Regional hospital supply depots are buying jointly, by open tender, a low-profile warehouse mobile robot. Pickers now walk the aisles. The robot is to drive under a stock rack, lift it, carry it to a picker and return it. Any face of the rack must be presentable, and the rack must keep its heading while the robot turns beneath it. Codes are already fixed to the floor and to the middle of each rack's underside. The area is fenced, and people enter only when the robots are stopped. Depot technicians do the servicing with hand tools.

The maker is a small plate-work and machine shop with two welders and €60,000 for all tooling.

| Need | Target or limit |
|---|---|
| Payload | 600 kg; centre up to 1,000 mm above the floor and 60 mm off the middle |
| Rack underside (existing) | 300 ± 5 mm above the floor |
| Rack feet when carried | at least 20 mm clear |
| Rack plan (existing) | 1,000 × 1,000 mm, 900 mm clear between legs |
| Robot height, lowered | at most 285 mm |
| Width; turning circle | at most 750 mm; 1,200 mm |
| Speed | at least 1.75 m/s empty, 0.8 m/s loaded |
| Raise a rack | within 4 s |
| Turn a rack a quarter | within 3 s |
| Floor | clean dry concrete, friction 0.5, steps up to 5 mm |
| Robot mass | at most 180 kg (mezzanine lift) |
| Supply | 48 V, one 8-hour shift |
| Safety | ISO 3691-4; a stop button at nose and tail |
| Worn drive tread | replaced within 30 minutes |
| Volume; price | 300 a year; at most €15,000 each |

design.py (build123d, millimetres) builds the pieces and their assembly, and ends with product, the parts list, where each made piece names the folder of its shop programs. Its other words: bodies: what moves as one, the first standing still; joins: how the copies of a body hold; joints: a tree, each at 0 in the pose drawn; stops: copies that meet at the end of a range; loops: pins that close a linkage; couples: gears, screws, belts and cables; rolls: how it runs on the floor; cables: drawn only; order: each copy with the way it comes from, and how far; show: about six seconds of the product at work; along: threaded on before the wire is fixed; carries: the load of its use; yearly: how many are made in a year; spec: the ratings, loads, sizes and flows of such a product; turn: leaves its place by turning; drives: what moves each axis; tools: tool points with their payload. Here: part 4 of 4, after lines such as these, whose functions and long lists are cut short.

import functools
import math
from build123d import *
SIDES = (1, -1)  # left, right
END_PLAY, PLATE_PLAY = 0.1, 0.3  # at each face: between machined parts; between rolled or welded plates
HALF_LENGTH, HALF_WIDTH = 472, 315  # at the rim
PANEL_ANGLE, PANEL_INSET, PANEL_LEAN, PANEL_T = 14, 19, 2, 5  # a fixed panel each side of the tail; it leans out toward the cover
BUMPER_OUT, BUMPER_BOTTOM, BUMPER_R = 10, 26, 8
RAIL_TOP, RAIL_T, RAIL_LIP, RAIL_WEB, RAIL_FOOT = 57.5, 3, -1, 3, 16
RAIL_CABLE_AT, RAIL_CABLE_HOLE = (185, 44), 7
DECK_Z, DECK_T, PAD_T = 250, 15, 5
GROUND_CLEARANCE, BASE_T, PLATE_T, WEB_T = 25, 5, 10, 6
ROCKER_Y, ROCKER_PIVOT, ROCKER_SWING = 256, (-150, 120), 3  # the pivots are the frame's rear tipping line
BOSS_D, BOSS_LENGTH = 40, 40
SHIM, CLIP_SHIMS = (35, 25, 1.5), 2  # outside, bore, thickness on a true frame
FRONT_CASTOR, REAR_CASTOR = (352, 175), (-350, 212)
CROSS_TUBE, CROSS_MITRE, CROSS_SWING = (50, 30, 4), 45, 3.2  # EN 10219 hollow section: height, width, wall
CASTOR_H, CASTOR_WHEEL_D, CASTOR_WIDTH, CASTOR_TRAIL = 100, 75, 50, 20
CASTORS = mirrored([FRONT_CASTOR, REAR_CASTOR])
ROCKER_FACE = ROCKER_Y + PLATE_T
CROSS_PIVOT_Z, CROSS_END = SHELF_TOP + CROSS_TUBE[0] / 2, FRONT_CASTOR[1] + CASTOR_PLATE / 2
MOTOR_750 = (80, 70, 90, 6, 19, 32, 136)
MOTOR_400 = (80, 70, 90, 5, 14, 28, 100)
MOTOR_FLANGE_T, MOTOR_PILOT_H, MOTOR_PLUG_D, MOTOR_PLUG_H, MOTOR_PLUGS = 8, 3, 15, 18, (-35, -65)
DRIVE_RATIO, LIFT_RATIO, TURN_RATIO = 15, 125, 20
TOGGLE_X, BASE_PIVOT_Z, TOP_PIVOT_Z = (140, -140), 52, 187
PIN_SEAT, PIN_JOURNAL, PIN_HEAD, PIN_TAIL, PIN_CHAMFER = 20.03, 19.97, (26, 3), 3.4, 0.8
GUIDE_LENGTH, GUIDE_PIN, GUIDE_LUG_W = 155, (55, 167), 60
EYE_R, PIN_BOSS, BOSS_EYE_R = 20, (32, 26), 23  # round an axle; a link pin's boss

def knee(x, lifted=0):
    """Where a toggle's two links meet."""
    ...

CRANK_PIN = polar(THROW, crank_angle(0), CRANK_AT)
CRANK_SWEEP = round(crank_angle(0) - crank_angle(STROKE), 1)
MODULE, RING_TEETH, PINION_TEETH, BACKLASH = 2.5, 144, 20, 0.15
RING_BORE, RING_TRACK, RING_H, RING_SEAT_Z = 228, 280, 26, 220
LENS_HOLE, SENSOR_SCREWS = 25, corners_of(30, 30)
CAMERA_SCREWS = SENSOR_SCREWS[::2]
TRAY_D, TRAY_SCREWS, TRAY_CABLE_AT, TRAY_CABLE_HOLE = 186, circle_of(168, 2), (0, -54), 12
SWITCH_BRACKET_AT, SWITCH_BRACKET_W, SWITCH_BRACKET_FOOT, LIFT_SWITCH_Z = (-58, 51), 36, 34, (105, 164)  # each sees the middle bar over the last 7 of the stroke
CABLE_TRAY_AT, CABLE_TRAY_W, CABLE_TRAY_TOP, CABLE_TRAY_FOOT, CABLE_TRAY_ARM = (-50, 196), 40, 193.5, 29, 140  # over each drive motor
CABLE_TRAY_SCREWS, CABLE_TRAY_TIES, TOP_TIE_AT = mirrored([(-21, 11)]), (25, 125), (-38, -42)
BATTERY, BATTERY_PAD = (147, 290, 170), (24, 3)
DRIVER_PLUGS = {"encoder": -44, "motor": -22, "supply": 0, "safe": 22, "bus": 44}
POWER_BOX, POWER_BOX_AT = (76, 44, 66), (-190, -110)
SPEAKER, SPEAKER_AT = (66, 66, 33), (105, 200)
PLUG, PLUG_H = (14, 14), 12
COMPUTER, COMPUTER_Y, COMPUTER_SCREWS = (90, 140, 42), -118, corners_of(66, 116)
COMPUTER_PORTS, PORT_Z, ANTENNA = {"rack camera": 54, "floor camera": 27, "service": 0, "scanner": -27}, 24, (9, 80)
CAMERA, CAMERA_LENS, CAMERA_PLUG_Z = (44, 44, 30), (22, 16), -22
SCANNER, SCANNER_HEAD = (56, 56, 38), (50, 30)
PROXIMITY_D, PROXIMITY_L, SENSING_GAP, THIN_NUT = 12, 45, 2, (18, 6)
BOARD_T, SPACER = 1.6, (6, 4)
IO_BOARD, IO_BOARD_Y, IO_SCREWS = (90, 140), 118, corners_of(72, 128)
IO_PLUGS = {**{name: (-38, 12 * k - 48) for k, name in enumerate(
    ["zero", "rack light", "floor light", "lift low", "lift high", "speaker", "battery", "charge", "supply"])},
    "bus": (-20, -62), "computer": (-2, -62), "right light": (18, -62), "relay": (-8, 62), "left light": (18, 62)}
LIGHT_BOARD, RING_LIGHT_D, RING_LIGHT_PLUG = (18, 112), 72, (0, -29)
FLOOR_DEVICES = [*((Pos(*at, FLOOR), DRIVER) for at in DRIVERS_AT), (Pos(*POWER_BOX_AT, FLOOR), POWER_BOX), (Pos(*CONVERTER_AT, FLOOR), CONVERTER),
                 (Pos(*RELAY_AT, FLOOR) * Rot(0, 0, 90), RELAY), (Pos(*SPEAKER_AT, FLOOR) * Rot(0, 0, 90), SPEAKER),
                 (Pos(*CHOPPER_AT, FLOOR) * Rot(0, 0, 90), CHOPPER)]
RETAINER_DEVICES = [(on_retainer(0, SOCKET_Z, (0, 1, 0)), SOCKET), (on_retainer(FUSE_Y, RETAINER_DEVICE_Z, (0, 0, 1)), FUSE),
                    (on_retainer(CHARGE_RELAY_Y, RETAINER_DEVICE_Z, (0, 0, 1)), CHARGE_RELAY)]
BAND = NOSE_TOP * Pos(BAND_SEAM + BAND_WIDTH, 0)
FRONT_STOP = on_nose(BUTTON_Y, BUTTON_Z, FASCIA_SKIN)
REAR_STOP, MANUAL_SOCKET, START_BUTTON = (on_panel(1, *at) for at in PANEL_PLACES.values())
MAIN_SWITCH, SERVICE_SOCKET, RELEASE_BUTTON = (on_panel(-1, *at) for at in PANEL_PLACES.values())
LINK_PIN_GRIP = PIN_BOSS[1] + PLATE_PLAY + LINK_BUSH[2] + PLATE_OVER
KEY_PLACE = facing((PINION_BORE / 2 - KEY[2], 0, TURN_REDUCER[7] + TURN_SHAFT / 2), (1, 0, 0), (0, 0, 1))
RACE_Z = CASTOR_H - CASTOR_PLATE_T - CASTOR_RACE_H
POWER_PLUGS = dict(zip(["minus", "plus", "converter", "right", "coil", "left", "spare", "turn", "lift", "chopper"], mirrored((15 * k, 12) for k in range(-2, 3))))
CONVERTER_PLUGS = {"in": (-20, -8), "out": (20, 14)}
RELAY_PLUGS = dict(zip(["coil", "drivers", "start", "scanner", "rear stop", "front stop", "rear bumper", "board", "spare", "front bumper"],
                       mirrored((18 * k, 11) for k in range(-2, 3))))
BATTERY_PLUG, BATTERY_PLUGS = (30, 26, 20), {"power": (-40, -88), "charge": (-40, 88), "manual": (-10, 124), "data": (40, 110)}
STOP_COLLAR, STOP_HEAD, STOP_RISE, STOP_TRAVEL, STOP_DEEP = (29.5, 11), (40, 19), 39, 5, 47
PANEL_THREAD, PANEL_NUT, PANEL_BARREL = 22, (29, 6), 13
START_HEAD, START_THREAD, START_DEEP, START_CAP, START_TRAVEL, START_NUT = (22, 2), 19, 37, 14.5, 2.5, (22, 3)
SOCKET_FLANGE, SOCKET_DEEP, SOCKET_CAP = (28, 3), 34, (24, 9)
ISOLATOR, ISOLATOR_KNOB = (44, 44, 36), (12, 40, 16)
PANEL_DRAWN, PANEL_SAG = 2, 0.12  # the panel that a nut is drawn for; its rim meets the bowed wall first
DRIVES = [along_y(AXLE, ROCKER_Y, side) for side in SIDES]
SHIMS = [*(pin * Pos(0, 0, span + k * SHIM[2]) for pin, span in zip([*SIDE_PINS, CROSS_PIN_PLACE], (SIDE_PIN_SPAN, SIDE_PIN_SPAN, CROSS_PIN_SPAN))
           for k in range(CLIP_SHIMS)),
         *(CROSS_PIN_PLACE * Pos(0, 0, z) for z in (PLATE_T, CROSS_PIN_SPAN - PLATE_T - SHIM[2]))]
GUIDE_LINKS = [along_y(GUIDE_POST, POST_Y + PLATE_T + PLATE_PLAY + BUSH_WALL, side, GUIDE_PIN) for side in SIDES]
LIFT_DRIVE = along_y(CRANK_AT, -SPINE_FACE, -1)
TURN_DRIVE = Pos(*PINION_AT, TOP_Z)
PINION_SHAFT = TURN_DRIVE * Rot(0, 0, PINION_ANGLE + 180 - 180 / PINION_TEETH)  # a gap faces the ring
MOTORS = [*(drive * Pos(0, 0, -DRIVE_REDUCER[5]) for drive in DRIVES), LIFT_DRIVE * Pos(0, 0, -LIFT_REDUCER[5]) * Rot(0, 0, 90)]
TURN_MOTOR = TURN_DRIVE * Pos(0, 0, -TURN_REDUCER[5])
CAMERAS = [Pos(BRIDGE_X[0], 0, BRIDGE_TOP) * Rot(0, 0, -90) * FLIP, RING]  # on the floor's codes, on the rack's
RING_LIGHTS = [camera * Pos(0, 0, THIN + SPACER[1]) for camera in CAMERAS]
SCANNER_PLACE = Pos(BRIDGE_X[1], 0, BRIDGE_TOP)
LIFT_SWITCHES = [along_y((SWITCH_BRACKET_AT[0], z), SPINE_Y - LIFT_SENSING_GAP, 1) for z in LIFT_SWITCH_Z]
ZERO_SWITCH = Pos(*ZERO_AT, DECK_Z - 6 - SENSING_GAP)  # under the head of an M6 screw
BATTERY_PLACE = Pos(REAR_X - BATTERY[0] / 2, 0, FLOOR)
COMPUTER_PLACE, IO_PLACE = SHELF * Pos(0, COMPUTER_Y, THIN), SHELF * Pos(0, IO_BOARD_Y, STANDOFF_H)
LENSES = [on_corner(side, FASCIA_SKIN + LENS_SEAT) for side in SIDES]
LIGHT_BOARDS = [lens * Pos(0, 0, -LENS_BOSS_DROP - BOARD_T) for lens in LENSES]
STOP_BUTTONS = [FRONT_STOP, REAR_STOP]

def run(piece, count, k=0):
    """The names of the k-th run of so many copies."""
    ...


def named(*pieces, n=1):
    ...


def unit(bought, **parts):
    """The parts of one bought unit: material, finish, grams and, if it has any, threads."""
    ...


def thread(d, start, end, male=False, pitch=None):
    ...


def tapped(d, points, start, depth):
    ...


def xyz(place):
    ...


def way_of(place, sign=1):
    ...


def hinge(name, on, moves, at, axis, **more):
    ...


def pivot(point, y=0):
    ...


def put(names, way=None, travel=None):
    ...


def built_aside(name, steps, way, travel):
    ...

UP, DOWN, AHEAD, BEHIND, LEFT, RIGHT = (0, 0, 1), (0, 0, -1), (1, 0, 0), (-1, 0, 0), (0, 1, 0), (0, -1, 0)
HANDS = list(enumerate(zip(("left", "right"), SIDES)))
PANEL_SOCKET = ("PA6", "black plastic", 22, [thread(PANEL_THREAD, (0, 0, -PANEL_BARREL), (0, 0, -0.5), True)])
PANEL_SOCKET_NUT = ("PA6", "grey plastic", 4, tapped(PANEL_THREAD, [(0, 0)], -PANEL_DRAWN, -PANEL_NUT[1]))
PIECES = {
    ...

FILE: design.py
    **unit("brake chopper 48 V with its resistor, 2 kJ a stop", Brake_chopper=("aluminium 6063-T6", "aluminium", 240)),
    **unit("two-channel safety relay 24 V for stop buttons, safety edges and scanner, with instant and off-delayed outputs", Safety_relay=("PA6", "yellow plastic", 260)),
    **unit("loudspeaker 66 mm, 8 ohm 5 W", Speaker=("ABS", "black plastic", 110)),
    **unit("fuse holder with bolt-down fuse 60 A 58 V", Main_fuse=("PA6-GF30", "black plastic", 50)),
    **unit("charging relay 48 V 40 A, coil 24 V", Charging_relay=("PA6-GF30", "black plastic", 70)),
    **unit("two-pole docking charge socket 60 V 40 A", Charging_socket=("PA6-GF30", "black plastic", 170)),
    **unit("fanless navigation computer 24 V 20 W with Wi-Fi, inertial sensor, CAN and three PoE ports",
           Computer=("aluminium 6063-T6", "#26272a anodised aluminium", 700, [*tapped(4, COMPUTER_SCREWS, 0, 9),
                     thread(6, (0, -COMPUTER[1] / 2, COMPUTER[2] / 2), (0, -COMPUTER[1] / 2 - 7, COMPUTER[2] / 2), True, 0.7)])),
    **unit("Wi-Fi antenna 2.4 and 5 GHz, angled", Antenna=("ABS", "black plastic", 12, [thread(6, (0, 0, 0), (0, 0, 8), pitch=0.7)])),
    **unit("code reading camera, PoE 3 W", Code_camera=("aluminium 6061-T6", "#26272a anodised aluminium", 120, tapped(3, CAMERA_SCREWS, 0, -7))),
    **unit("laser scanner 24 V 4 W, 8 m, with field outputs and Ethernet", Scanner=("PC", "black plastic", 200, tapped(3, SENSOR_SCREWS, 0, 7))),
    **unit("inductive proximity switch M12, 24 V PNP, 6 mm, quasi-flush",
           Proximity_switch=("brass C360", "nickel", 25, [thread(PROXIMITY_D, (0, 0, 0), (0, 0, -PROXIMITY_L), True)])),
    **unit("rubber safety edge 13 x 28, pressure sensitive, 8k2, bent to order", Bumper=("rubber EPDM", "black rubber", 300)),
    **unit("emergency stop button 22 mm, 40 mm head, twist release, 2 NC",
           Stop_button_body=("PA6", "black plastic", 14, [thread(PANEL_THREAD, (0, 0, -PANEL_BARREL), (0, 0, -0.5), True)]),
           Stop_button_head=("PA6", "red plastic", 14), Stop_button_contacts=("PA6", "grey plastic", 28),
           Stop_button_nut=("PA6", "grey plastic", 4, tapped(PANEL_THREAD, [(0, 0)], -PANEL_DRAWN, -PANEL_NUT[1]))),
    **unit("panel push button 19 mm, momentary, flush, 5 A",
           Start_button_body=("stainless steel 304", "stainless steel", 21.6, [thread(START_THREAD, (0, 0, 0), (0, 0, -16), True)]),
           Start_button_cap=("stainless steel 304", "stainless steel", 3.6),
           Start_button_nut=("brass C360", "nickel", 4.2, tapped(START_THREAD, [(0, 0)], -PANEL_DRAWN, -START_NUT[1]))),
    **unit("panel push button 19 mm, momentary with spring return, flush, 5 A",
           Release_button_body=("stainless steel 304", "stainless steel", 21.6, [thread(START_THREAD, (0, 0, 0), (0, 0, -16), True)]),
           Release_button_cap=("stainless steel 304", "stainless steel", 3.6),
           Release_button_nut=("brass C360", "nickel", 4.2, tapped(START_THREAD, [(0, 0)], -PANEL_DRAWN, -START_NUT[1]))),
    **unit("two-pole panel socket 60 V 20 A for a hand charger, touch-proof, 22 mm panel hole, with cap", Manual_socket_body=PANEL_SOCKET, Manual_socket_nut=PANEL_SOCKET_NUT),
    **unit("RJ45 Ethernet panel socket, 22 mm panel hole, with cap", Service_socket_body=PANEL_SOCKET, Service_socket_nut=PANEL_SOCKET_NUT),
    **unit("battery isolator switch 60 V 100 A, 22 mm panel hole, with detents",
           Main_switch_body=("PA6-GF30", "black plastic", 110, [thread(PANEL_THREAD, (0, 0, -PANEL_T), (0, 0, PANEL_NUT[1]), True)]),
           Main_switch_spindle=("PA6-GF30", "black plastic", 8), Main_switch_knob=("PA6-GF30", "black plastic", 10),
           Main_switch_nut=("PA6-GF30", "black plastic", 4, tapped(PANEL_THREAD, [(0, 0)], 0, PANEL_NUT[1]))),
}

for clip in ("Circlip", "Rocker circlip"):
    PIECES[clip]["flexible"] = True
for bright_screw in ("Hub screw", "Band screw"):
    PIECES[bright_screw]["finish"] = "zinc steel"

LINK_NAMES = [f"{kind} link {n}" for kind in ("lower", "upper", "guide") for n in (1, 2)]
TUBE_COPIES = run("Base tube", 2) + run("Top tube", 2)


def castor_mount(k):
    return [*named("Castor shelf", "Castor plate", n=k + 1), *run("Castor screw", 4, k)]


BODIES = {
    "frame": ["Base plate-1"],
    **{f"{hand} rocker": [*named("Side rocker", "Pivot boss", "Drive reducer", "Servo motor", "Wheel surround", n=k + 1), *castor_mount(k + 2),
                          *run("Rocker bush", 2, k), *run("Stop pad", 2, k), *run("Reducer screw", 8, k), *run("Motor screw", 4, k), *run("Surround screw", 3, k)]
       for k, (hand, _) in HANDS},
    **{f"{hand} wheel": [*named("Drive reducer output", "Hub", "Wheel core", "Tyre", n=k + 1), *run("Hub dowel", 2, k), *run("Hub screw", 6, k),
                         *run("Wheel screw", 4, k)] for k, (hand, _) in HANDS},
    **{f"{hand} rotor": named("Servo rotor", "Drive reducer input", n=k + 1) for k, (hand, _) in HANDS},
    "cross rocker": ["Cross rocker-1", "Pivot boss-3", *run("Rocker bush", 2, 2), *castor_mount(0), *castor_mount(1)],
    **{f"castor {part} {k + 1}": [f"Castor {part}-{k + 1}"] for part in ("fork", "wheels") for k in range(4)},
    "crank": [*named("Lift reducer output", "Crank", "Crank bearing inner ring", "Crank dowel", "Ball joint inner ring"), *run("Crank screw", 6), "Circlip-13"],
    "lift rotor": ["Servo rotor-3", "Lift reducer input-1"],
    "rod": [*named("Lift rod", "Ball joint outer ring"), "Knee bush-9"],
    **{LINK_NAMES[k]: [tube, *run("Lift link", 2, k), *run("Link bush", 2, k), *run("Knee bush", 2, k)] for k, tube in enumerate(TUBE_COPIES)},
    **{LINK_NAMES[k + 4]: [link, *run("Link bush", 2, k + 4)] for k, link in enumerate(run("Guide link", 2))},
    "middle frame": [*run("Knee shaft", 2), *run("Middle bar", 2), *run("Circlip", 4, 2)],
    "top frame": [*named("Top plate", "Turn reducer", "Turn motor", "Slewing ring", "Camera tray", "Grommet"), "Cable tie-5", *run("Top rib", 2), *run("Guide lug", 2),
                  *run("Pin boss", 2, 1), *run("Link pin", 2, 1), *run("Top axle", 2), *run("Circlip", 2, 1), *run("Circlip", 2, 3),
                  *run("Turn reducer screw", 4), *run("Turn motor screw", 4), *run("Ring screw", 8), *named("Dowel", "Ring dowel"),
                  *run("Tray screw", 2), *named("Code camera", "Ring light", n=2), *run("Spacer", 2, 1), *run("Camera screw", 2, 1), "Proximity switch-3",
                  *run("Switch nut", 2, 2)],
    "turntable": [*named("Ring gear", "Deck", "Deck pane tape", "Deck pane", "Deck pad", "Rating plate", "Zero target"), *run("Deck screw", 6), *run("Dowel", 3)[1:]],
    "pinion": named("Turn reducer output", "Key", "Pinion", "Pinion washer", "Pinion screw"),
    "turn rotor": named("Turn rotor", "Turn reducer input"),
    "front stop": ["Stop button head-1"], "rear stop": ["Stop button head-2"], "start": ["Start button cap-1"], "brake release": ["Release button cap-1"],
    "main switch": named("Main switch spindle", "Main switch knob"),
}

SPINES = named("Left spine", "Right spine")
ROCKERS = [*run("Side rocker", 2), "Cross rocker-1"]
JOINS = [
    # MIG fillet welds, stitched; the half laps, which take the spines' load out to the side pins, are welded full height in all four corners
    *([rib, "Base plate-1", "weld"] for rib in [*SPINES, *named("Cross plate", "Rear plate", "Web"), *run("Pivot lug", 2), *run("Guide post", 2), *run("Cheek", 2),
                                               *run("Control panel", 2)]),
    *([spine, rib, "weld"] for spine in SPINES for rib in [*named("Cross plate", "Rear plate", "Web"), *run("Pivot lug", 2)]),
    *([post, plate, "weld"] for post in run("Guide post", 2) + run("Cheek", 2) for plate in named("Cross plate", "Rear plate")),
    *([boss, rocker, "weld"] for boss, rocker in zip(run("Pivot boss", 3), ROCKERS)),
    *([shelf, rocker, "weld"] for shelf, rocker in zip(run("Castor shelf", 4), [ROCKERS[2], ROCKERS[2], *ROCKERS[:2]])),
    *([rib, "Top plate-1", "weld"] for rib in run("Top rib", 2) + run("Guide lug", 2)),
    *([boss, plate, "weld"] for boss, plate in zip(run("Pin boss", 4), run("Guide post", 2) + run("Guide lug", 2))),
    *([link, tube, "weld"] for k, tube in enumerate(TUBE_COPIES) for link in run("Lift link", 2, k)),  # in a jig, with a mandrel through both eyes
    *([pin, boss, "press"] for pin, boss in zip(run("Link pin", 4), run("Pin boss", 4))),
    *([axle, seat, "press"] for kind, seat in (("Base axle", "Left spine-1"), ("Top axle", "Top rib-1")) for axle in run(kind, 2)),
    # Bushes and dowels come oversize for an H7 bore, and are drawn at their nominal size
    *([bush, f"Pivot boss-{k + 1}", "press"] for k in range(3) for bush in run("Rocker bush", 2, k)),
    *([bush, seat, "press"] for k, seat in enumerate(TUBE_COPIES + run("Guide link", 2)) for bush in run("Link bush", 2, k)),
    *([bush, seat, "press"] for bush, seat in zip(run("Knee bush", 9), [*run("Lift link", 8), "Lift rod-1"])),
    *([bar, shaft, "press"] for bar in run("Middle bar", 2) for shaft in run("Knee shaft", 2)),
    ["Ball joint outer ring-1", "Lift rod-1", "press"],
    ["Crank bearing outer ring-1", "Crank housing-1", "press"],
    ["Crank bearing inner ring-1", "Crank-1", "glue"],  # medium-strength retaining compound fills the play, so the ring takes the rod's load and can't creep
    ["Main switch knob-1", "Main switch spindle-1", "press"],  # it comes with its own catch, and off for the panel nut
    # The diamond pins are pressed into hubs and crank at the bench, their lands along the bolt circle, and slip into the reducers' flanges by hand
    *([dowel, f"Hub-{k + 1}", "press"] for k in range(2) for dowel in run("Hub dowel", 2, k)),
    ["Crank dowel-1", "Crank-1", "press"],
    *([dowel, seat, "press"] for dowel, seat in zip(run("Dowel", 3), named("Top plate", "Ring gear", "Ring gear"))),
    ["Ring dowel-1", "Top plate-1", "press"],  # its lands along the bolt circle
    *([standoff, "Control shelf-1", "press"] for standoff in run("Standoff", 4)),
    *([nut, "Battery retainer-1", "press"] for nut in run("Clinch nut", 6)),
    *([tie, seat, "tie"] for tie, seat in zip(run("Cable tie", 5), [*run("Cable tray", 2) * 2, "Camera tray-1"])),
    *([tyre, core, "overmould"] for tyre, core in zip(run("Tyre", 2), run("Wheel core", 2))),
    *([pad, seat, "glue"] for pad, seat in zip(run("Stop pad", 10), [ROCKERS[0], ROCKERS[0], ROCKERS[1], ROCKERS[1], *SPINES * 3])),
    *([cover, "Deck-1", "glue"] for cover in named("Deck pad", "Rating plate")),
    # Closed-cell acrylic foam tape, sticky on both faces
    *([f"{pane} tape-1", part, "glue"] for pane, seat in (("Deck pane", "Deck-1"), ("Floor pane", "Base plate-1")) for part in (seat, f"{pane}-1")),
    # Methacrylate, set in a jig: it fills the gap that a formed wall's free side leaves
    *([part, "Fascia-1", "glue"] for part in [*named("Front cover", "Scanner bezel", "Top strip", "Top band"), *run("Light lens", 2)]),
    *([bumper, rail, "glue"] for bumper, rail in zip(run("Bumper", 2), run("Bumper rail", 2))),
]

CASTOR_CARRIERS = ["cross rocker", "cross rocker", "left rocker", "right rocker"]
JOINTS = [
    *(hinge(f"{hand} rocker", "frame", f"{hand} rocker", pivot(ROCKER_PIVOT, side * (ROCKER_FACE - BOSS_LENGTH / 2)), LEFT,
            range=[-ROCKER_SWING, ROCKER_SWING], holds_by="load") for _, (hand, side) in HANDS),
    *(hinge(f"{hand} wheel", f"{hand} rocker", f"{hand} wheel", xyz(DRIVES[k] * Pos(0, 0, PLATE_T)), LEFT) for k, (hand, _) in HANDS),
    *(hinge(f"{hand} rotor", f"{hand} rocker", f"{hand} rotor", xyz(MOTORS[k]), LEFT) for k, (hand, _) in HANDS),
    hinge("cross rocker", "frame", "cross rocker", (FRONT_CASTOR[0], 0, CROSS_PIVOT_Z), AHEAD, range=[-CROSS_SWING, CROSS_SWING], holds_by="load"),
    *(hinge(f"castor swivel {k + 1}", CASTOR_CARRIERS[k], f"castor fork {k + 1}", (*at, RACE_Z), UP) for k, at in enumerate(CASTORS)),
    *(hinge(f"castor roll {k + 1}", f"castor fork {k + 1}", f"castor wheels {k + 1}", (x - CASTOR_TRAIL, y, CASTOR_WHEEL_D / 2), LEFT) for k, (x, y) in enumerate(CASTORS)),
    hinge("lift", "frame", "crank", xyz(LIFT_DRIVE), LEFT, range=[0, CRANK_SWEEP]),
    hinge("lift rotor", "frame", "lift rotor", xyz(MOTORS[2]), LEFT),
    hinge("crank pin", "crank", "rod", pivot(CRANK_PIN), LEFT),  # a ball joint, which also takes up misalignment
    *(hinge(f"base pivot {k + 1}", "frame", LINK_NAMES[k], pivot((x, BASE_PIVOT_Z)), LEFT) for k, x in enumerate(TOGGLE_X)),
    hinge("lower knee", LINK_NAMES[0], "middle frame", pivot(knee(TOGGLE_X[0])), LEFT),
    *(hinge(f"upper knee {k + 1}", "middle frame", LINK_NAMES[k + 2], pivot(knee(x)), LEFT) for k, x in enumerate(TOGGLE_X)),
    hinge("top pivot", LINK_NAMES[2], "top frame", pivot((TOGGLE_X[0], TOP_PIVOT_Z)), LEFT),
    *(hinge(f"guide pivot {k + 1}", "frame", LINK_NAMES[k + 4], xyz(link), LEFT) for k, link in enumerate(GUIDE_LINKS)),
    hinge("turn", "top frame", "turntable", (0, 0, RING_SEAT_Z + RING_H / 2), UP),
    hinge("pinion", "top frame", "pinion", xyz(TURN_DRIVE), UP),
    hinge("turn rotor", "top frame", "turn rotor", xyz(TURN_MOTOR), UP),
    # The stop buttons latch and are let go by a twist; start and brake release spring back as soon as the finger leaves them
    *({"name": name, "type": "slide", "on": "frame", "moves": name, "at": xyz(place), "axis": way_of(place, -1), "range": [0, travel]}
      for name, place, travel in (("front stop", FRONT_STOP, STOP_TRAVEL), ("rear stop", REAR_STOP, STOP_TRAVEL), ("start", START_BUTTON, START_TRAVEL),
                                  ("brake release", RELEASE_BUTTON, START_TRAVEL))),
    hinge("main switch", "frame", "main switch", xyz(MAIN_SWITCH), way_of(MAIN_SWITCH), range=[0, 90], holds_by=named("Main switch spindle", "Main switch body")),
]

LOOPS = [{"between": ["rod", "middle frame"], "at": pivot(knee(TOGGLE_X[0])), "axis": LEFT},
         {"between": [LINK_NAMES[1], "middle frame"], "at": pivot(knee(TOGGLE_X[1])), "axis": LEFT},
         {"between": [LINK_NAMES[3], "top frame"], "at": pivot((TOGGLE_X[1], TOP_PIVOT_Z)), "axis": LEFT},
         *({"between": [LINK_NAMES[k + 4], "top frame"], "at": xyz(link * Pos(GUIDE_LENGTH, 0)), "axis": LEFT} for k, link in enumerate(GUIDE_LINKS))]

STOPS = [*({"joint": f"{hand} rocker", "at": -way * ROCKER_SWING, "between": [pad, "Cross plate-1"]}
           for k, (hand, _) in HANDS for way, pad in zip(SIDES, run("Stop pad", 2, k))),
         *({"joint": "cross rocker", "at": -side * CROSS_SWING, "between": ["Cross rocker-1", pad]} for side, pad in zip(SIDES, run("Stop pad", 2, 2)))]

COUPLES = [*({"follows": f"{hand} rotor", "drive": f"{hand} wheel", "ratio": DRIVE_RATIO, "unit": True,
              "between": named("Drive reducer input", "Drive reducer output", n=k + 1)} for k, (hand, _) in HANDS),
           {"follows": "lift rotor", "drive": "lift", "ratio": LIFT_RATIO, "between": named("Lift reducer input", "Lift reducer output"), "unit": True},
           {"follows": "pinion", "drive": "turn", "ratio": -RING_TEETH / PINION_TEETH, "between": named("Pinion", "Ring gear")},
           {"follows": "turn rotor", "drive": "pinion", "ratio": TURN_RATIO, "between": named("Turn reducer input", "Turn reducer output"), "unit": True}]


# Order of assembly
def clip_steps(k, way):
    """The shims come down in front of a rocker pin's tip and slide on; the circlip follows."""
    tip = PIN_TAIL + 2
    return [*({"put": [shim], "path": [[v * (tip + (CLIP_SHIMS - n) * SHIM[2]) for v in way], [0, 0, 80]]} for n, shim in enumerate(run("Shim", CLIP_SHIMS, k))),
            put([f"Rocker circlip-{k + 1}"], way, 6)]


def side_rocker_steps(k, side):
    out, inboard, n = (0, side, 0), (0, -side, 0), k + 1
    return [*built_aside(f"side rocker {n}", [
        put([f"Side rocker-{n}"]), put([f"Pivot boss-{n}"], inboard, 15), put([f"Castor shelf-{n + 2}"], DOWN, 15),
        *(put([bush], way, 20) for bush, way in zip(run("Rocker bush", 2, k), (inboard, out))),
        *(put([pad], way, 10) for pad, way in zip(run("Stop pad", 2, k), (UP, DOWN))),
        put(named("Drive reducer", "Drive reducer output", "Drive reducer input", n=n), inboard, 50), put(run("Reducer screw", 8, k), out, 25),
        put(named("Servo motor", "Servo rotor", n=n), inboard, 40), put(run("Motor screw", 4, k), inboard, 140)], out, 250),
        put([f"Side pin-{n}"], out, 200), *clip_steps(k, inboard),
        put([f"Wheel surround-{n}"], out, 60), put(run("Surround screw", 3, k), out, 60),
        *built_aside(f"hub {n}", [put([f"Hub-{n}"]), put(run("Hub dowel", 2, k), inboard, 20)], out, 35), put(run("Hub screw", 6, k), out, 30),
        *built_aside(f"wheel {n}", [put([f"Wheel core-{n}"]), put([f"Tyre-{n}"], out, 55)], out, 55),  # the tyre is moulded on
        put(run("Wheel screw", 4, k), out, 30)]


def link_pair(k):
    """Two toggle links welded to their tube, with their bushes."""
    return {"group": LINK_NAMES[k], "steps": [put([TUBE_COPIES[k]]), *by_sides(run("Lift link", 2, k), 1, 40), *by_sides(run("Link bush", 2, k), 1, 20),
                                              *by_sides(run("Knee bush", 2, k), 1, 20)]}


def toggle_steps(k, *between):
    """A knee shaft goes through both pairs of links, and through what lies between them."""
    return built_aside(f"toggle {k + 1}", [link_pair(k), put(["@" + LINK_NAMES[k]]), link_pair(k + 2), put(["@" + LINK_NAMES[k + 2]], UP, 60), *between,
                                           put([f"Knee shaft-{k + 1}"], LEFT, 175)], UP, 200)


def guide_link_steps(k, side):
    return [{"group": LINK_NAMES[k + 4], "steps": [put([f"Guide link-{k + 1}"]), put(run("Link bush", 2, k + 4), (0, -side, 0), 20)]},
            {"put": ["@" + LINK_NAMES[k + 4]], "path": [[0, side * (LINK_PIN_GRIP + PIN_TAIL + 1 - PIN_BOSS[1]), 0], [0, 0, 100]]}]


def by_sides(names, sign, travel):
    """Left and right copies in turn, each put on from outboard, or from inboard."""
    return [put(names[k::2], (0, sign * side, 0), travel) for k, side in enumerate(SIDES)]


def camera_steps(k, carrier):
    front, back, n = way_of(CAMERAS[k]), way_of(CAMERAS[k], -1), k + 1
    return [put([carrier]), put([f"Code camera-{n}"], back, 25), put(run("Spacer", 2, k), front, 70), put([f"Ring light-{n}"], front, 70),
            put(run("Camera screw", 2, k), front, 70)]


def switch_steps(k, face, back):
    nuts = run("Switch nut", 2, k)
    return [put([f"Proximity switch-{k + 1}"], face, 50), put(nuts[:1], face, 30), put(nuts[1:], back, 30)]


def stop_button_steps(k):
    outside, inside, n = way_of(STOP_BUTTONS[k]), way_of(STOP_BUTTONS[k], -1), k + 1
    return [put(named("Stop button body", "Stop button head", n=n), outside, 20), put([f"Stop button nut-{n}"], inside, 20), put([f"Stop button contacts-{n}"], inside, 20)]


def panel_steps(place, parts, nut, travel):
    return [put(named(*parts), way_of(place), travel), put(named(nut), way_of(place, -1), 35)]


ORDER = [
    put(["Base plate-1"]), put(["Cross plate-1"], UP, 70), put(SPINES, UP, 70), put(["Rear plate-1"], UP, 70), put(["Web-1"], UP, 70),
    put(run("Pivot lug", 2), UP, 170), put(run("Guide post", 2) + run("Cheek", 2), UP, 160),
    *by_sides(run("Pin boss", 2), 1, 30), put(run("Control panel", 2), UP, 190),
    *by_sides(run("Link pin", 2), -1, 55), put(run("Stop pad", 10)[4:], UP, 10), *by_sides(run("Spine grommet", 2), 1, 20),
    *stop_button_steps(1), *panel_steps(START_BUTTON, ["Start button body", "Start button cap"], "Start button nut", 45),
    *panel_steps(RELEASE_BUTTON, ["Release button body", "Release button cap"], "Release button nut", 45),
    *panel_steps(MANUAL_SOCKET, ["Manual socket body"], "Manual socket nut", 40), *panel_steps(SERVICE_SOCKET, ["Service socket body"], "Service socket nut", 40),
    put(named("Main switch body", "Main switch spindle"), way_of(MAIN_SWITCH, -1), 40),
    put(["Main switch nut-1"], way_of(MAIN_SWITCH), 25), put(["Main switch knob-1"], way_of(MAIN_SWITCH), 20),
    put(["Floor pane tape-1"], UP, 10), put(["Floor pane-1"], UP, 10),
    *built_aside("floor camera", camera_steps(0, "Sensor bridge-1"), UP, 120), put(run("Bridge screw", 4), UP, 120),
    *built_aside("lift switches", [put(["Switch bracket-1"]), *switch_steps(0, LEFT, RIGHT), *switch_steps(1, LEFT, RIGHT)], UP, 120),
    put(run("Bracket screw", 2), UP, 70),
    *built_aside("linkage", [
        *toggle_steps(0, *built_aside("rod", [put(["Lift rod-1"]), put(["Knee bush-9"], RIGHT, 20),
                                              put(named("Ball joint outer ring", "Ball joint inner ring"), RIGHT, 20)], AHEAD, 130)),
        *toggle_steps(1), *by_sides(run("Middle bar", 2), 1, 20), *by_sides(run("Circlip", 4, 2), 1, 10)], UP, 200),
    put(run("Base axle", 2), LEFT, 170), put(run("Circlip", 2, 2), RIGHT, 10),
    *(step for k, (_, side) in HANDS for step in side_rocker_steps(k, side)),
    put(named("Power box", "Converter"), UP, 220), put(run("Device screw", 4, 2), UP, 220),

    *built_aside("top frame", [
        put(["Top plate-1"]), put(run("Top rib", 2) + run("Guide lug", 2), DOWN, 20), *by_sides(run("Pin boss", 2, 1), 1, 30), *by_sides(run("Link pin", 2, 1), -1, 55),
        put(named("Dowel", "Ring dowel"), UP, 20),
        put(named("Turn reducer", "Turn reducer output", "Turn reducer input"), DOWN, 40), put(run("Turn reducer screw", 4), UP, 25),
        put(named("Turn motor", "Turn rotor"), DOWN, 35), put(run("Turn motor screw", 4), DOWN, 100),
        put(["Key-1"], way_of(PINION_SHAFT * KEY_PLACE), 10), put(["Pinion-1"], UP, 30), put(["Pinion washer-1"], UP, 10), put(["Pinion screw-1"], UP, 20)], UP, 200),
    put(run("Top axle", 2), LEFT, 185), put(run("Circlip", 2, 3), RIGHT, 10),
    *(step for k, (_, side) in HANDS for step in guide_link_steps(k, side)), *by_sides(run("Circlip", 4), 1, 10),
    *built_aside("crank housing", [put(["Crank housing-1"]), put(named("Crank bearing outer ring", "Crank bearing inner ring"), RIGHT, 25),
                                   put(["Keeper ring-1"], RIGHT, 10), put(run("Keeper screw", 6), RIGHT, 15)], UP, 170),
    *built_aside("lift drive", [
        put(named("Lift reducer", "Lift reducer output", "Lift reducer input")),
        *built_aside("crank", [put(["Crank-1"]), put(["Crank dowel-1"], LEFT, 25)], RIGHT, 20), put(run("Crank screw", 6), RIGHT, 65),
        put(["Servo motor-3", "Servo rotor-3"], LEFT, 40), put(run("Motor screw", 4, 2), LEFT, 140)], LEFT, 330),
    put(run("Lift screw", 6), LEFT, 230), put(["Circlip-13"], RIGHT, 10),
    *built_aside("cross rocker", [put(["Cross rocker-1"]), put(["Pivot boss-3"], AHEAD, 30), put(run("Castor shelf", 2), DOWN, 20),
                                  put(["Rocker bush-5"], BEHIND, 20), put(["Rocker bush-6"], AHEAD, 20)], UP, 100),
    put(run("Shim", len(SHIMS))[-2:], UP, 60), put(["Cross pin-1"], AHEAD, 80), *clip_steps(2, BEHIND),
    *(put(named("Castor plate", "Castor fork", "Castor wheels", n=k + 1), DOWN, 110) for k in range(4)), put(run("Castor screw", 16), DOWN, 110),
    put(run("Servo driver", 4) + named("Safety relay", "Speaker", "Brake chopper"), UP, 220), put(run("Device screw", 8) + run("Device screw", 6, 2), UP, 220),
    put(run("Cable tray", 2), UP, 200), put(run("Bracket screw", 6)[2:], UP, 200),
    *built_aside("slewing ring", [put(named("Slewing ring", "Ring gear")), put(run("Dowel", 3)[1:], UP, 20)], UP, 35), put(run("Ring screw", 8), UP, 35),
    *built_aside("rack camera", [*camera_steps(1, "Camera tray-1"), put(["Grommet-1"], UP, 10), *switch_steps(2, UP, DOWN)], UP, 70), put(run("Tray screw", 2), UP, 40),
    *built_aside("scanner", [put(["Sensor bridge-2"]), put(["Scanner-1"], UP, 10), put(run("Scanner screw", 4), DOWN, 70)], UP, 150),
    put(run("Bridge screw", 4, 1), UP, 150), put(["Lift guard-1"], UP, 60), put(run("Guard screw", 2), AHEAD, 60), put(["Battery-1"], UP, 200),
    *built_aside("retainer", [put(["Battery retainer-1"]), put(run("Clinch nut", 6), AHEAD, 10), put(named("Charging socket", "Main fuse", "Charging relay"), BEHIND, 10),
                              put(run("Device screw", 24)[18:], BEHIND, 50)], BEHIND, 80),
    put(run("Battery screw", 2), BEHIND, 40), put(run("Retainer screw", 2), UP, 180),
    *built_aside("controls", [put(["Control shelf-1"]), put(run("Standoff", 4), DOWN, 15), put(["Computer-1"], UP, 20), put(run("Computer screw", 4), DOWN, 15),
                              put(["Antenna-1"], RIGHT, 15), put(["IO board-1"], UP, 15), put(run("Board screw", 4), UP, 15)], UP, 80),
    put(run("Shelf screw", 4), UP, 50), {"put": run("Cable tie", 5), "in_place": "tied"},  # once the harness is laid
    *(step for k, way in enumerate((AHEAD, BEHIND)) for step in built_aside(f"bumper {k + 1}", [put([f"Bumper rail-{k + 1}"]), put([f"Bumper-{k + 1}"], DOWN, 35)], way, 350)),
    put(run("Rail screw", 14), UP, 220), put(run("Front post", 4) + run("Rear post", 4), UP, 220), put(run("Post screw", 8), DOWN, 25),
    *built_aside("front cover", [
        put(["Front cover-1"]), put(["Fascia-1"], DOWN, 200), put(["Top strip-1"], UP, 10), put(["Top band-1"], UP, 10),
        put(["Band screw-1"], way_of(BAND), 12), put(["Band nut-1"], way_of(BAND, -1), 10), put(["Scanner bezel-1"], BEHIND, 60),
        *(step for k, lens in enumerate(LENSES) for step in built_aside(f"corner light {k + 1}", [
            put([f"Light lens-{k + 1}"]), put([f"Light board-{k + 1}"], way_of(lens, -1), 10), put(run("Light screw", 2, k), way_of(lens, -1), 10)], way_of(lens, -1), 20)),
        *stop_button_steps(0)], UP, 200),
    put(["Rear cover-1"], BEHIND, 500),  # it carries nothing electric, and slides over the panels' buttons
    put(run("Cover screw", 8), UP, 20),
    *built_aside("deck", [put(["Deck-1"]), put(["Zero target-1"], DOWN, 20), put(["Deck pane tape-1"], UP, 10), put(["Deck pane-1"], UP, 10),
                          put(["Deck pad-1"], UP, 10), put(["Rating plate-1"], UP, 10)], UP, 30),
    put(run("Deck screw", 6), UP, 35),
]


# Harness
BEND_RADIUS = 3.1  # in cable diameters


def cable(d, colour, *route):
    """A route names a body, then the corners that lie on it; the corners after LOOSE hang free as slack."""
    corners, body = [], "frame"
    for item in route:
        if isinstance(item, str):
            body = item
        else:
            corners.append((body, Vector(item)))
    ways = [(b - a).normalized() for (_, a), (_, b) in zip(corners, corners[1:])]
    through = [(*corners[0], ways[0])]
    for (body, corner), before, after in zip(corners[1:], ways, ways[1:]):
        reach = BEND_RADIUS * d * math.tan(math.radians(before.get_angle(after)) / 2)
        through += [(body, corner - before * reach, before), (body, corner + after * reach, after)] if body != LOOSE else []
    through.append((*corners[-1], ways[-1]))
    return {"d": d, "finish": colour + " rubber", "through": [[body, [round(v, 2) for v in at], [round(v, 4) for v in way]] for k, (body, at, way) in enumerate(through)
                                                             if k == 0 or (at - through[k - 1][1]).length > 0.1]}


def lead(place, x, y, z, way, length):
    """A terminal of a part, and the first corner of the lead that leaves it that way."""
    return [(place * Pos(Vector(x, y, z) + Vector(way) * run)).position for run in (0, length)]


def riser(place, at, top, level):
    """A terminal on top of a part, and the corner above it at that level."""
    return lead(place, *at, top, UP, level - (place * Pos(0, 0, top)).position.Z)


def floor_plug(k, at, level):
    place, size = FLOOR_DEVICES[k]
    return riser(place, at, size[2] + PLUG_H, level)


def driver(axis, plug, level, y=0):
    return floor_plug(["turn", "lift", "left", "right"].index(axis), (DRIVER_PLUGS[plug], y), level)


def power_box(plug, level):
    return floor_plug(4, POWER_PLUGS[plug], level)


def converter(plug, level):
    return floor_plug(5, CONVERTER_PLUGS[plug], level)


def relay(plug, level):
    return floor_plug(6, RELAY_PLUGS[plug], level)


def io_plug(plug, level=208):
    return riser(IO_PLACE, IO_PLUGS[plug], BOARD_T, level)


def port(name, length):
    return lead(COMPUTER_PLACE, -COMPUTER[0] / 2 - PLUG_H, COMPUTER_PORTS[name], PORT_Z, BEHIND, length)


def battery(plug, way, length):
    x, y = BATTERY_PLUGS[plug]
    return lead(BATTERY_PLACE, x + way[0] * BATTERY_PLUG[0] / 2, y + way[1] * BATTERY_PLUG[1] / 2, BATTERY[2] + BATTERY_PLUG[2] / 2, way, length)


def tail_device(k, way, length):
    place, size = RETAINER_DEVICES[k]
    return lead(place, way[0] * size[0] / 2, way[1] * size[1] / 2, 15, way, length)


def motor_lead(place, motor, k, length):
    return lead(place, motor[0] / 2 + MOTOR_PLUG_H, 0, MOTOR_PLUGS[k], AHEAD, length)


def isolator(way, length):
    return lead(MAIN_SWITCH, 0, way[1] * ISOLATOR[1] / 2, -PANEL_T - ISOLATOR[2] / 2, way, length)


def behind(place, depth, length):
    return lead(place, 0, 0, -depth, DOWN, length)


def camera_lead(k, length):
    return lead(CAMERAS[k], CAMERA[0] / 2 + PLUG_H, 0, CAMERA_PLUG_Z, AHEAD, length)


def scanner_lead(side):
    """Out at the side, back along the spine under the cross rocker, and up behind it."""
    plug, corner = lead(SCANNER_PLACE, 0, side * (SCANNER[1] / 2 + PLUG_H), SCANNER[2] / 2, (0, side, 0), 52)
    return [plug, corner, (380, corner.Y, 88), (325, corner.Y, 88), (325, corner.Y, 163)]


def over_tray(y, z=CABLE_TRAY_TOP + 3):
    return [(CABLE_TRAY_AT[0] + x, y, z) for x in (-20, CABLE_TRAY_ARM + 10)]


def bumper_lead(way, length):
    return lead(Location(), way * RAIL_CABLE_AT[0], HALF_WIDTH - RAIL_WEB + END_PLAY, RAIL_CABLE_AT[1], RIGHT, length)


def lift_loop(y):
    """From the tie under the camera tray to the frame, in a loop that pays out the stroke."""
    return [(TOP_TIE_AT[0] - 10, y, 205), LOOSE, (-112, y, 205), (-112, y, 104), "frame", (-10, y, 104)]


def to_io_board(plug, x, z, y):
    """Out through the left spine's grommet at (x, z), and up and over the lift reducer."""
    return [(x, y, z), (150, y, z), (150, y, 208), (290, IO_BOARD_Y + IO_PLUGS[plug][1], 208), *io_plug(plug)[::-1]]


def to_computer(name, x, level, length):
    """Out through the right spine's grommet, and forward along that spine."""
    plug, corner = port(name, length)
    return [(x, -48, 68), (x, -93, 68), (x + 26, -91, level), (corner.X, -91, level), corner, plug]


def service_loop(side):
    """A corner light's lead hangs in a loop, so that the front cover can be lifted off before it is unplugged."""
    return [*behind(LIGHT_BOARDS[SIDES.index(side)], 0, 20), (372, side * 277, 75), (392, side * 252, 75), (392, side * 252, 206)]


LOOSE = "slack"
# Supply rails
#   48 V, 60 A: battery (own BMS) - main fuse - main switch - power box (contactor, precharge) - four drivers and the brake chopper, each on its own fused pair.
#   48 V, 30 A charging: docking socket - charging relay, closed by the IO board once the floor code shows the dock - battery (own fuse).
#   48 V, 20 A charging by hand: manual socket - battery (own fuse). It needs no relay, and wakes a pack that has cut off.
#   24 V, 4 A: converter, fed ahead of the contactor - IO board and its fuse - computer, safety relay, scanner, lights, switches and brakes.
#   5 V, 1 A and 3.3 V: regulators on the IO board, for its controller, CAN and sound. The cameras take their power over Ethernet.
# Each motor has a power cable (three phases, earth, brake) and an encoder cable to its driver, of 20 A rated and 60 A peak; all four have spring brakes.
# Stop buttons, bumpers, scanner fields and the start button go to the safety relay, which makes a stop of category 1 (IEC 60204-1) through the
# yellow chain of the drivers: its instant output has them ramp to rest on their motors; 1.5 s later its delayed output takes their torque off and
# drops the contactor's coil, and the brakes close on standing axes. The chopper takes what a full pack can't. The proximity switches go to the IO board.
# While the torque is off, the release button opens the two wheel brakes through that chain for as long as it is held in, so that the robot can be pushed;
# they close when it is let go. The lift and turntable stay held.
# The drivers' limits with a rack: 1 m/s, 0.5 m/s2 to start, 1 m/s2 to stop, and 60 deg/s at the turntable. Empty: 2 m/s, and 2 m/s2 to stop.
# With a rack it runs straight from code to code and turns on the spot. In a curve it keeps to 0.5 m/s and 0.25 m/s2 sideways (a radius of 1 m), and backward
# to 0.3 m/s; in both, every stop, the safety stop too, ramps at 0.5 m/s2, which ends within the relay's delay.
# Away from the trays the cables are tied into looms; those ties are left out
CABLES = [
    cable(8, "red", *battery("power", BEHIND, 39.5), tail_device(1, AHEAD, 0)[0]),
    cable(8, "red", *tail_device(1, BEHIND, 28), *isolator(RIGHT, 46)[::-1]),
    cable(8, "red", *isolator(LEFT, 29), (-245, -200, 220), *power_box("plus", 220)[::-1]),
    cable(8, "black", *battery("power", AHEAD, 35), *power_box("minus", 210)[::-1]),
    cable(8, "red", *tail_device(0, LEFT, 55), *tail_device(2, BEHIND, 32)[::-1]),
    cable(8, "red", tail_device(2, AHEAD, 0)[0], *battery("charge", BEHIND, 39.5)[::-1]),
    cable(8, "black", *tail_device(0, RIGHT, 27), (-359.5, 0, 216), *battery("charge", RIGHT, 40)[::-1]),
    cable(6, "red", *behind(MANUAL_SOCKET, SOCKET_DEEP, 12), *battery("manual", LEFT, 35)[::-1]),
    *(cable(8, "orange", *power_box(axis, level), (POWER_BOX_AT[0] + POWER_PLUGS[axis][0], y, level), (x, y, level), *driver(axis, "supply", level)[::-1])
      for axis, y, level, x in (("turn", -188, 208, 242), ("lift", -188, 198, 170), ("left", -204, 198, 150), ("right", -204, 208, 130))),
    cable(6, "orange", *power_box("chopper", 150), *floor_plug(8, (0, 0), 150)[::-1]),
    cable(5, "orange", *power_box("converter", 180), *converter("in", 180)[::-1]),
    cable(5, "red", *converter("out", 208), (-150, 203, 208), (180, 203, 208), (230, 166, 208), *io_plug("supply")[::-1]),

    cable(8, "orange", "left rocker", *motor_lead(MOTORS[0], MOTOR_750, 0, 50), LOOSE, (76, 160, 60), "frame", (76, 135, 60), (76, -205, 60), (137, -205, 60),
          (137, -222, 172), *driver("left", "motor", 172)[::-1]),
    cable(5, "green", "left rocker", *motor_lead(MOTORS[0], MOTOR_750, 1, 26), LOOSE, (62, 125, 66), "frame", (62, 100, 60), (62, -217, 60), (137, -234, 60),
          (137, -234, 142), *driver("left", "encoder", 142)[::-1]),
    cable(8, "orange", "right rocker", *motor_lead(MOTORS[1], MOTOR_750, 0, 28), LOOSE, (86, -240, 160), "frame", (125, -246, 160), *driver("right", "motor", 160)[::-1]),
    cable(5, "green", "right rocker", *motor_lead(MOTORS[1], MOTOR_750, 1, 42), LOOSE, (100, -225, 110), "frame", (115, -246, 142), (150, -246, 142),
          *driver("right", "encoder", 142)[::-1]),
    cable(8, "orange", *motor_lead(MOTORS[2], MOTOR_750, 0, 28), (254, 120, 196), (254, -160, 196), *driver("lift", "motor", 172)[::-1]),
    cable(5, "green", *motor_lead(MOTORS[2], MOTOR_750, 1, 28), (273, 190, 196), (273, -165, 196), (248, -216, 160), (171, -216, 160), *driver("lift", "encoder", 138)[::-1]),
    cable(6, "orange", "top frame", *motor_lead(TURN_MOTOR, MOTOR_400, 0, 25), LOOSE, (234, -115, 165), "frame", (220, -75, 165), *driver("turn", "motor", 165)[::-1]),
    cable(5, "green", "top frame", *motor_lead(TURN_MOTOR, MOTOR_400, 1, 40), LOOSE, (249, -100, 125), "frame", (198, -72, 142), *driver("turn", "encoder", 142)[::-1]),

    cable(4, "violet", *io_plug("bus"), (340, -26, 208), *driver("turn", "bus", 208, 8)[::-1]),
    cable(4, "yellow", *relay("drivers", 200), (235, 120, 200), (235, 20, 206), *driver("turn", "safe", 206, 8)[::-1]),
    cable(4, "violet", *driver("turn", "bus", 137, -5), (274, -62, 137), (274, -170, 137), *driver("lift", "bus", 137, 5)[::-1]),
    cable(4, "yellow", *driver("turn", "safe", 137, -5), (268, -160, 137), *driver("lift", "safe", 137, 5)[::-1]),
    *(cable(4, colour, *driver(one, plug, 137, -5), *driver(other, plug, 137, 5)[::-1]) for plug, colour in (("bus", "violet"), ("safe", "yellow"))
      for one, other in (("lift", "left"), ("left", "right"))),
    cable(3.5, "yellow", *behind(RELEASE_BUTTON, START_DEEP, 9), (-330, -185, 150), (-240, -196, 180), (-150, -196, 180), *over_tray(-196), (120, -196, 186),
          (170, -252, 186), (228, -252, 186), *driver("right", "safe", 186, -5)[::-1]),
    cable(5, "grey", *io_plug("computer"), (358, 10, 208), *lead(COMPUTER_PLACE, 0, COMPUTER[1] / 2 + PLUG_H, PORT_Z, LEFT, 20)[::-1]),
    cable(4, "violet", *io_plug("battery", 210), (230, 142, 210), (170, 186, 210), (-130, 186, 210), (-160, 186, 217), (-205, 186, 217), *battery("data", AHEAD, 30)[::-1]),
    cable(3.5, "grey", *io_plug("charge"), (230, 154, 208), (175, 193, 208), (-130, 193, 208), (-160, 193, 217), (-412, 193, 217), (-414, 135, 217), (-414, 135, 155),
          tail_device(2, LEFT, 0)[0]),
    cable(3.5, "grey", *io_plug("speaker"), (165, 130, 208), (165, 130, 57), *lead(FLOOR_DEVICES[7][0], -SPEAKER[0] / 3, 0, 27, BEHIND, 28)[::-1]),
    cable(3.5, "grey", *service_loop(1), *io_plug("left light", 206)[::-1]),
    cable(3.5, "grey", *service_loop(-1), (415, -200, 206), (415, 20, 206), *io_plug("right light", 206)[::-1]),

    cable(5, "yellow", *io_plug("relay"), (352, 240, 208), (220, 240, 208), *relay("board", 208)[::-1]),
    cable(4, "yellow", *power_box("coil", 196.5), (-190, 186, 196.5), *over_tray(186), *relay("coil", 196.5)[::-1]),
    cable(5, "yellow", *behind(FRONT_STOP, STOP_DEEP, 42), (358, 285, 150), (322, 285, 150), (322, 210, 163), (215, 210, 163), *relay("front stop", 163)[::-1]),
    cable(5, "yellow", *behind(REAR_STOP, STOP_DEEP, 30), (-300, 198, 172), (-220, 198, 196.5), *over_tray(198), *relay("rear stop", 196.5)[::-1]),
    cable(3.5, "yellow", *behind(START_BUTTON, START_DEEP, 9), (-330, 180, 150), (-220, 192, 196.5), *over_tray(192), *relay("start", 196.5)[::-1]),
    cable(3.5, "yellow", *bumper_lead(1, 27), (185, 285, 150), *relay("front bumper", 150)[::-1]),
    cable(3.5, "yellow", *bumper_lead(-1, 27), (-185, 285, 196.5), (-150, 204, 196.5), *over_tray(204), *relay("rear bumper", 196.5)[::-1]),
    cable(5, "yellow", *scanner_lead(1), (302, 175, 163), (215, 175, 163), *relay("scanner", 163)[::-1]),

    cable(5, "blue", *scanner_lead(-1), (325, -145, 163), (282, -145, 163), *port("scanner", 21)[::-1]),
    cable(5, "blue", *behind(SERVICE_SOCKET, SOCKET_DEEP, 12), (-340, -180, 187), (-240, -196, 187), (-150, -196, 187), *over_tray(-196, 203), (130, -196, 219), (270, -196, 219),
          (270, -118, 219), *port("service", 12)[::-1]),
    cable(5, "blue", *camera_lead(0, 26), (36, -62, 110), (48, -20, 85), *to_computer("floor camera", 67, 90, 23)),
    cable(5, "blue", "top frame", *camera_lead(1, 18), (52, -44, 205), *lift_loop(-44), (34, -44, 80), (48, -8, 72), (73, -12, 68), *to_computer("rack camera", 73, 78, 16)),
    cable(3.5, "grey", *lead(RING_LIGHTS[0], *RING_LIGHT_PLUG, BOARD_T, UP, 16), (74, 22, 68), *to_io_board("floor light", 74, 68, 108)),
    *(cable(3.5, "grey", *behind(switch, PROXIMITY_L, 21.5), (-32, 1, height), (-32, y - 66, height), (-32, y - 66, z), (x, y - 66, z), *to_io_board(name, x, z, y))
      for switch, height, name, x, z, y in zip(LIFT_SWITCHES, LIFT_SWITCH_Z, ("lift low", "lift high"), (70, 65), (69, 67), (114, 120))),
    cable(3.5, "grey", "top frame", *riser(RING_LIGHTS[1], RING_LIGHT_PLUG, BOARD_T, 243), (*TRAY_CABLE_AT, 243), (*TRAY_CABLE_AT, 205), *lift_loop(-51),
          (20, -57, 84), (44, -57, 51), (67, -25, 51), *to_io_board("rack light", 67, 51, 102)),
    cable(3.5, "grey", "top frame", *behind(ZERO_SWITCH, PROXIMITY_L, 15), (-14, -38, 182), (-14, -38, 205), *lift_loop(-38), (10, -45, 84), (38, -45, 45), (72, -15, 45), (72, 20, 51),
          *to_io_board("zero", 72, 51, 96)),
]

PAYLOAD = 600
product = {
    "name": "Under-rack lifting robot",
    "yearly": 300,
    "pieces": PIECES, "bodies": BODIES, "joins": JOINS, "joints": JOINTS, "loops": LOOPS, "stops": STOPS, "couples": COUPLES,
    "rolls": {"along": AHEAD, "wheels": [["left wheel", "Tyre-1"], ["right wheel", "Tyre-2"], *([f"castor roll {n}", f"Castor wheels-{n}"] for n in range(1, 5))]},
    "drives": [*({"joint": f"{hand} wheel", "by": named("Servo motor", "Servo rotor", n=k + 1), "rated": 33, "peak": 95, "speed": 1200, "brake": True}
                 for k, (hand, _) in HANDS),
               {"joint": "lift", "by": named("Servo motor", "Servo rotor", n=3), "rated": 260, "peak": 450, "speed": 144, "brake": True},
               {"joint": "turn", "by": named("Turn motor", "Turn rotor"), "rated": 150, "peak": 300, "speed": 120, "brake": True}],
    "tools": [{"on": "Deck-1", "at": [0, 0, DECK_Z + DECK_T + PAD_T], "payload_kg": PAYLOAD}],
    "carries": [{"on": ["Deck-1"], "newtons": round(9.81 * PAYLOAD)}],
    "cables": CABLES,
    "order": ORDER,
    "show": [{"light": True, "seconds": 0.3}, {"move": {"roll": 500}, "seconds": 1.3}, {"move": {"lift": CRANK_SWEEP}, "seconds": 1.3},
             {"move": {"turn": 180}, "seconds": 1.6}, {"move": {"roll": 0}, "seconds": 1.3}, {"move": {"lift": 0}, "seconds": 1.2}],
    "spec": {"size": [2 * (HALF_LENGTH + BUMPER_OUT), 2 * (HALF_WIDTH + BUMPER_OUT), DECK_Z + DECK_T + PAD_T], "volts": 48, "run_hours": 8,
             "grams": 150000},
}
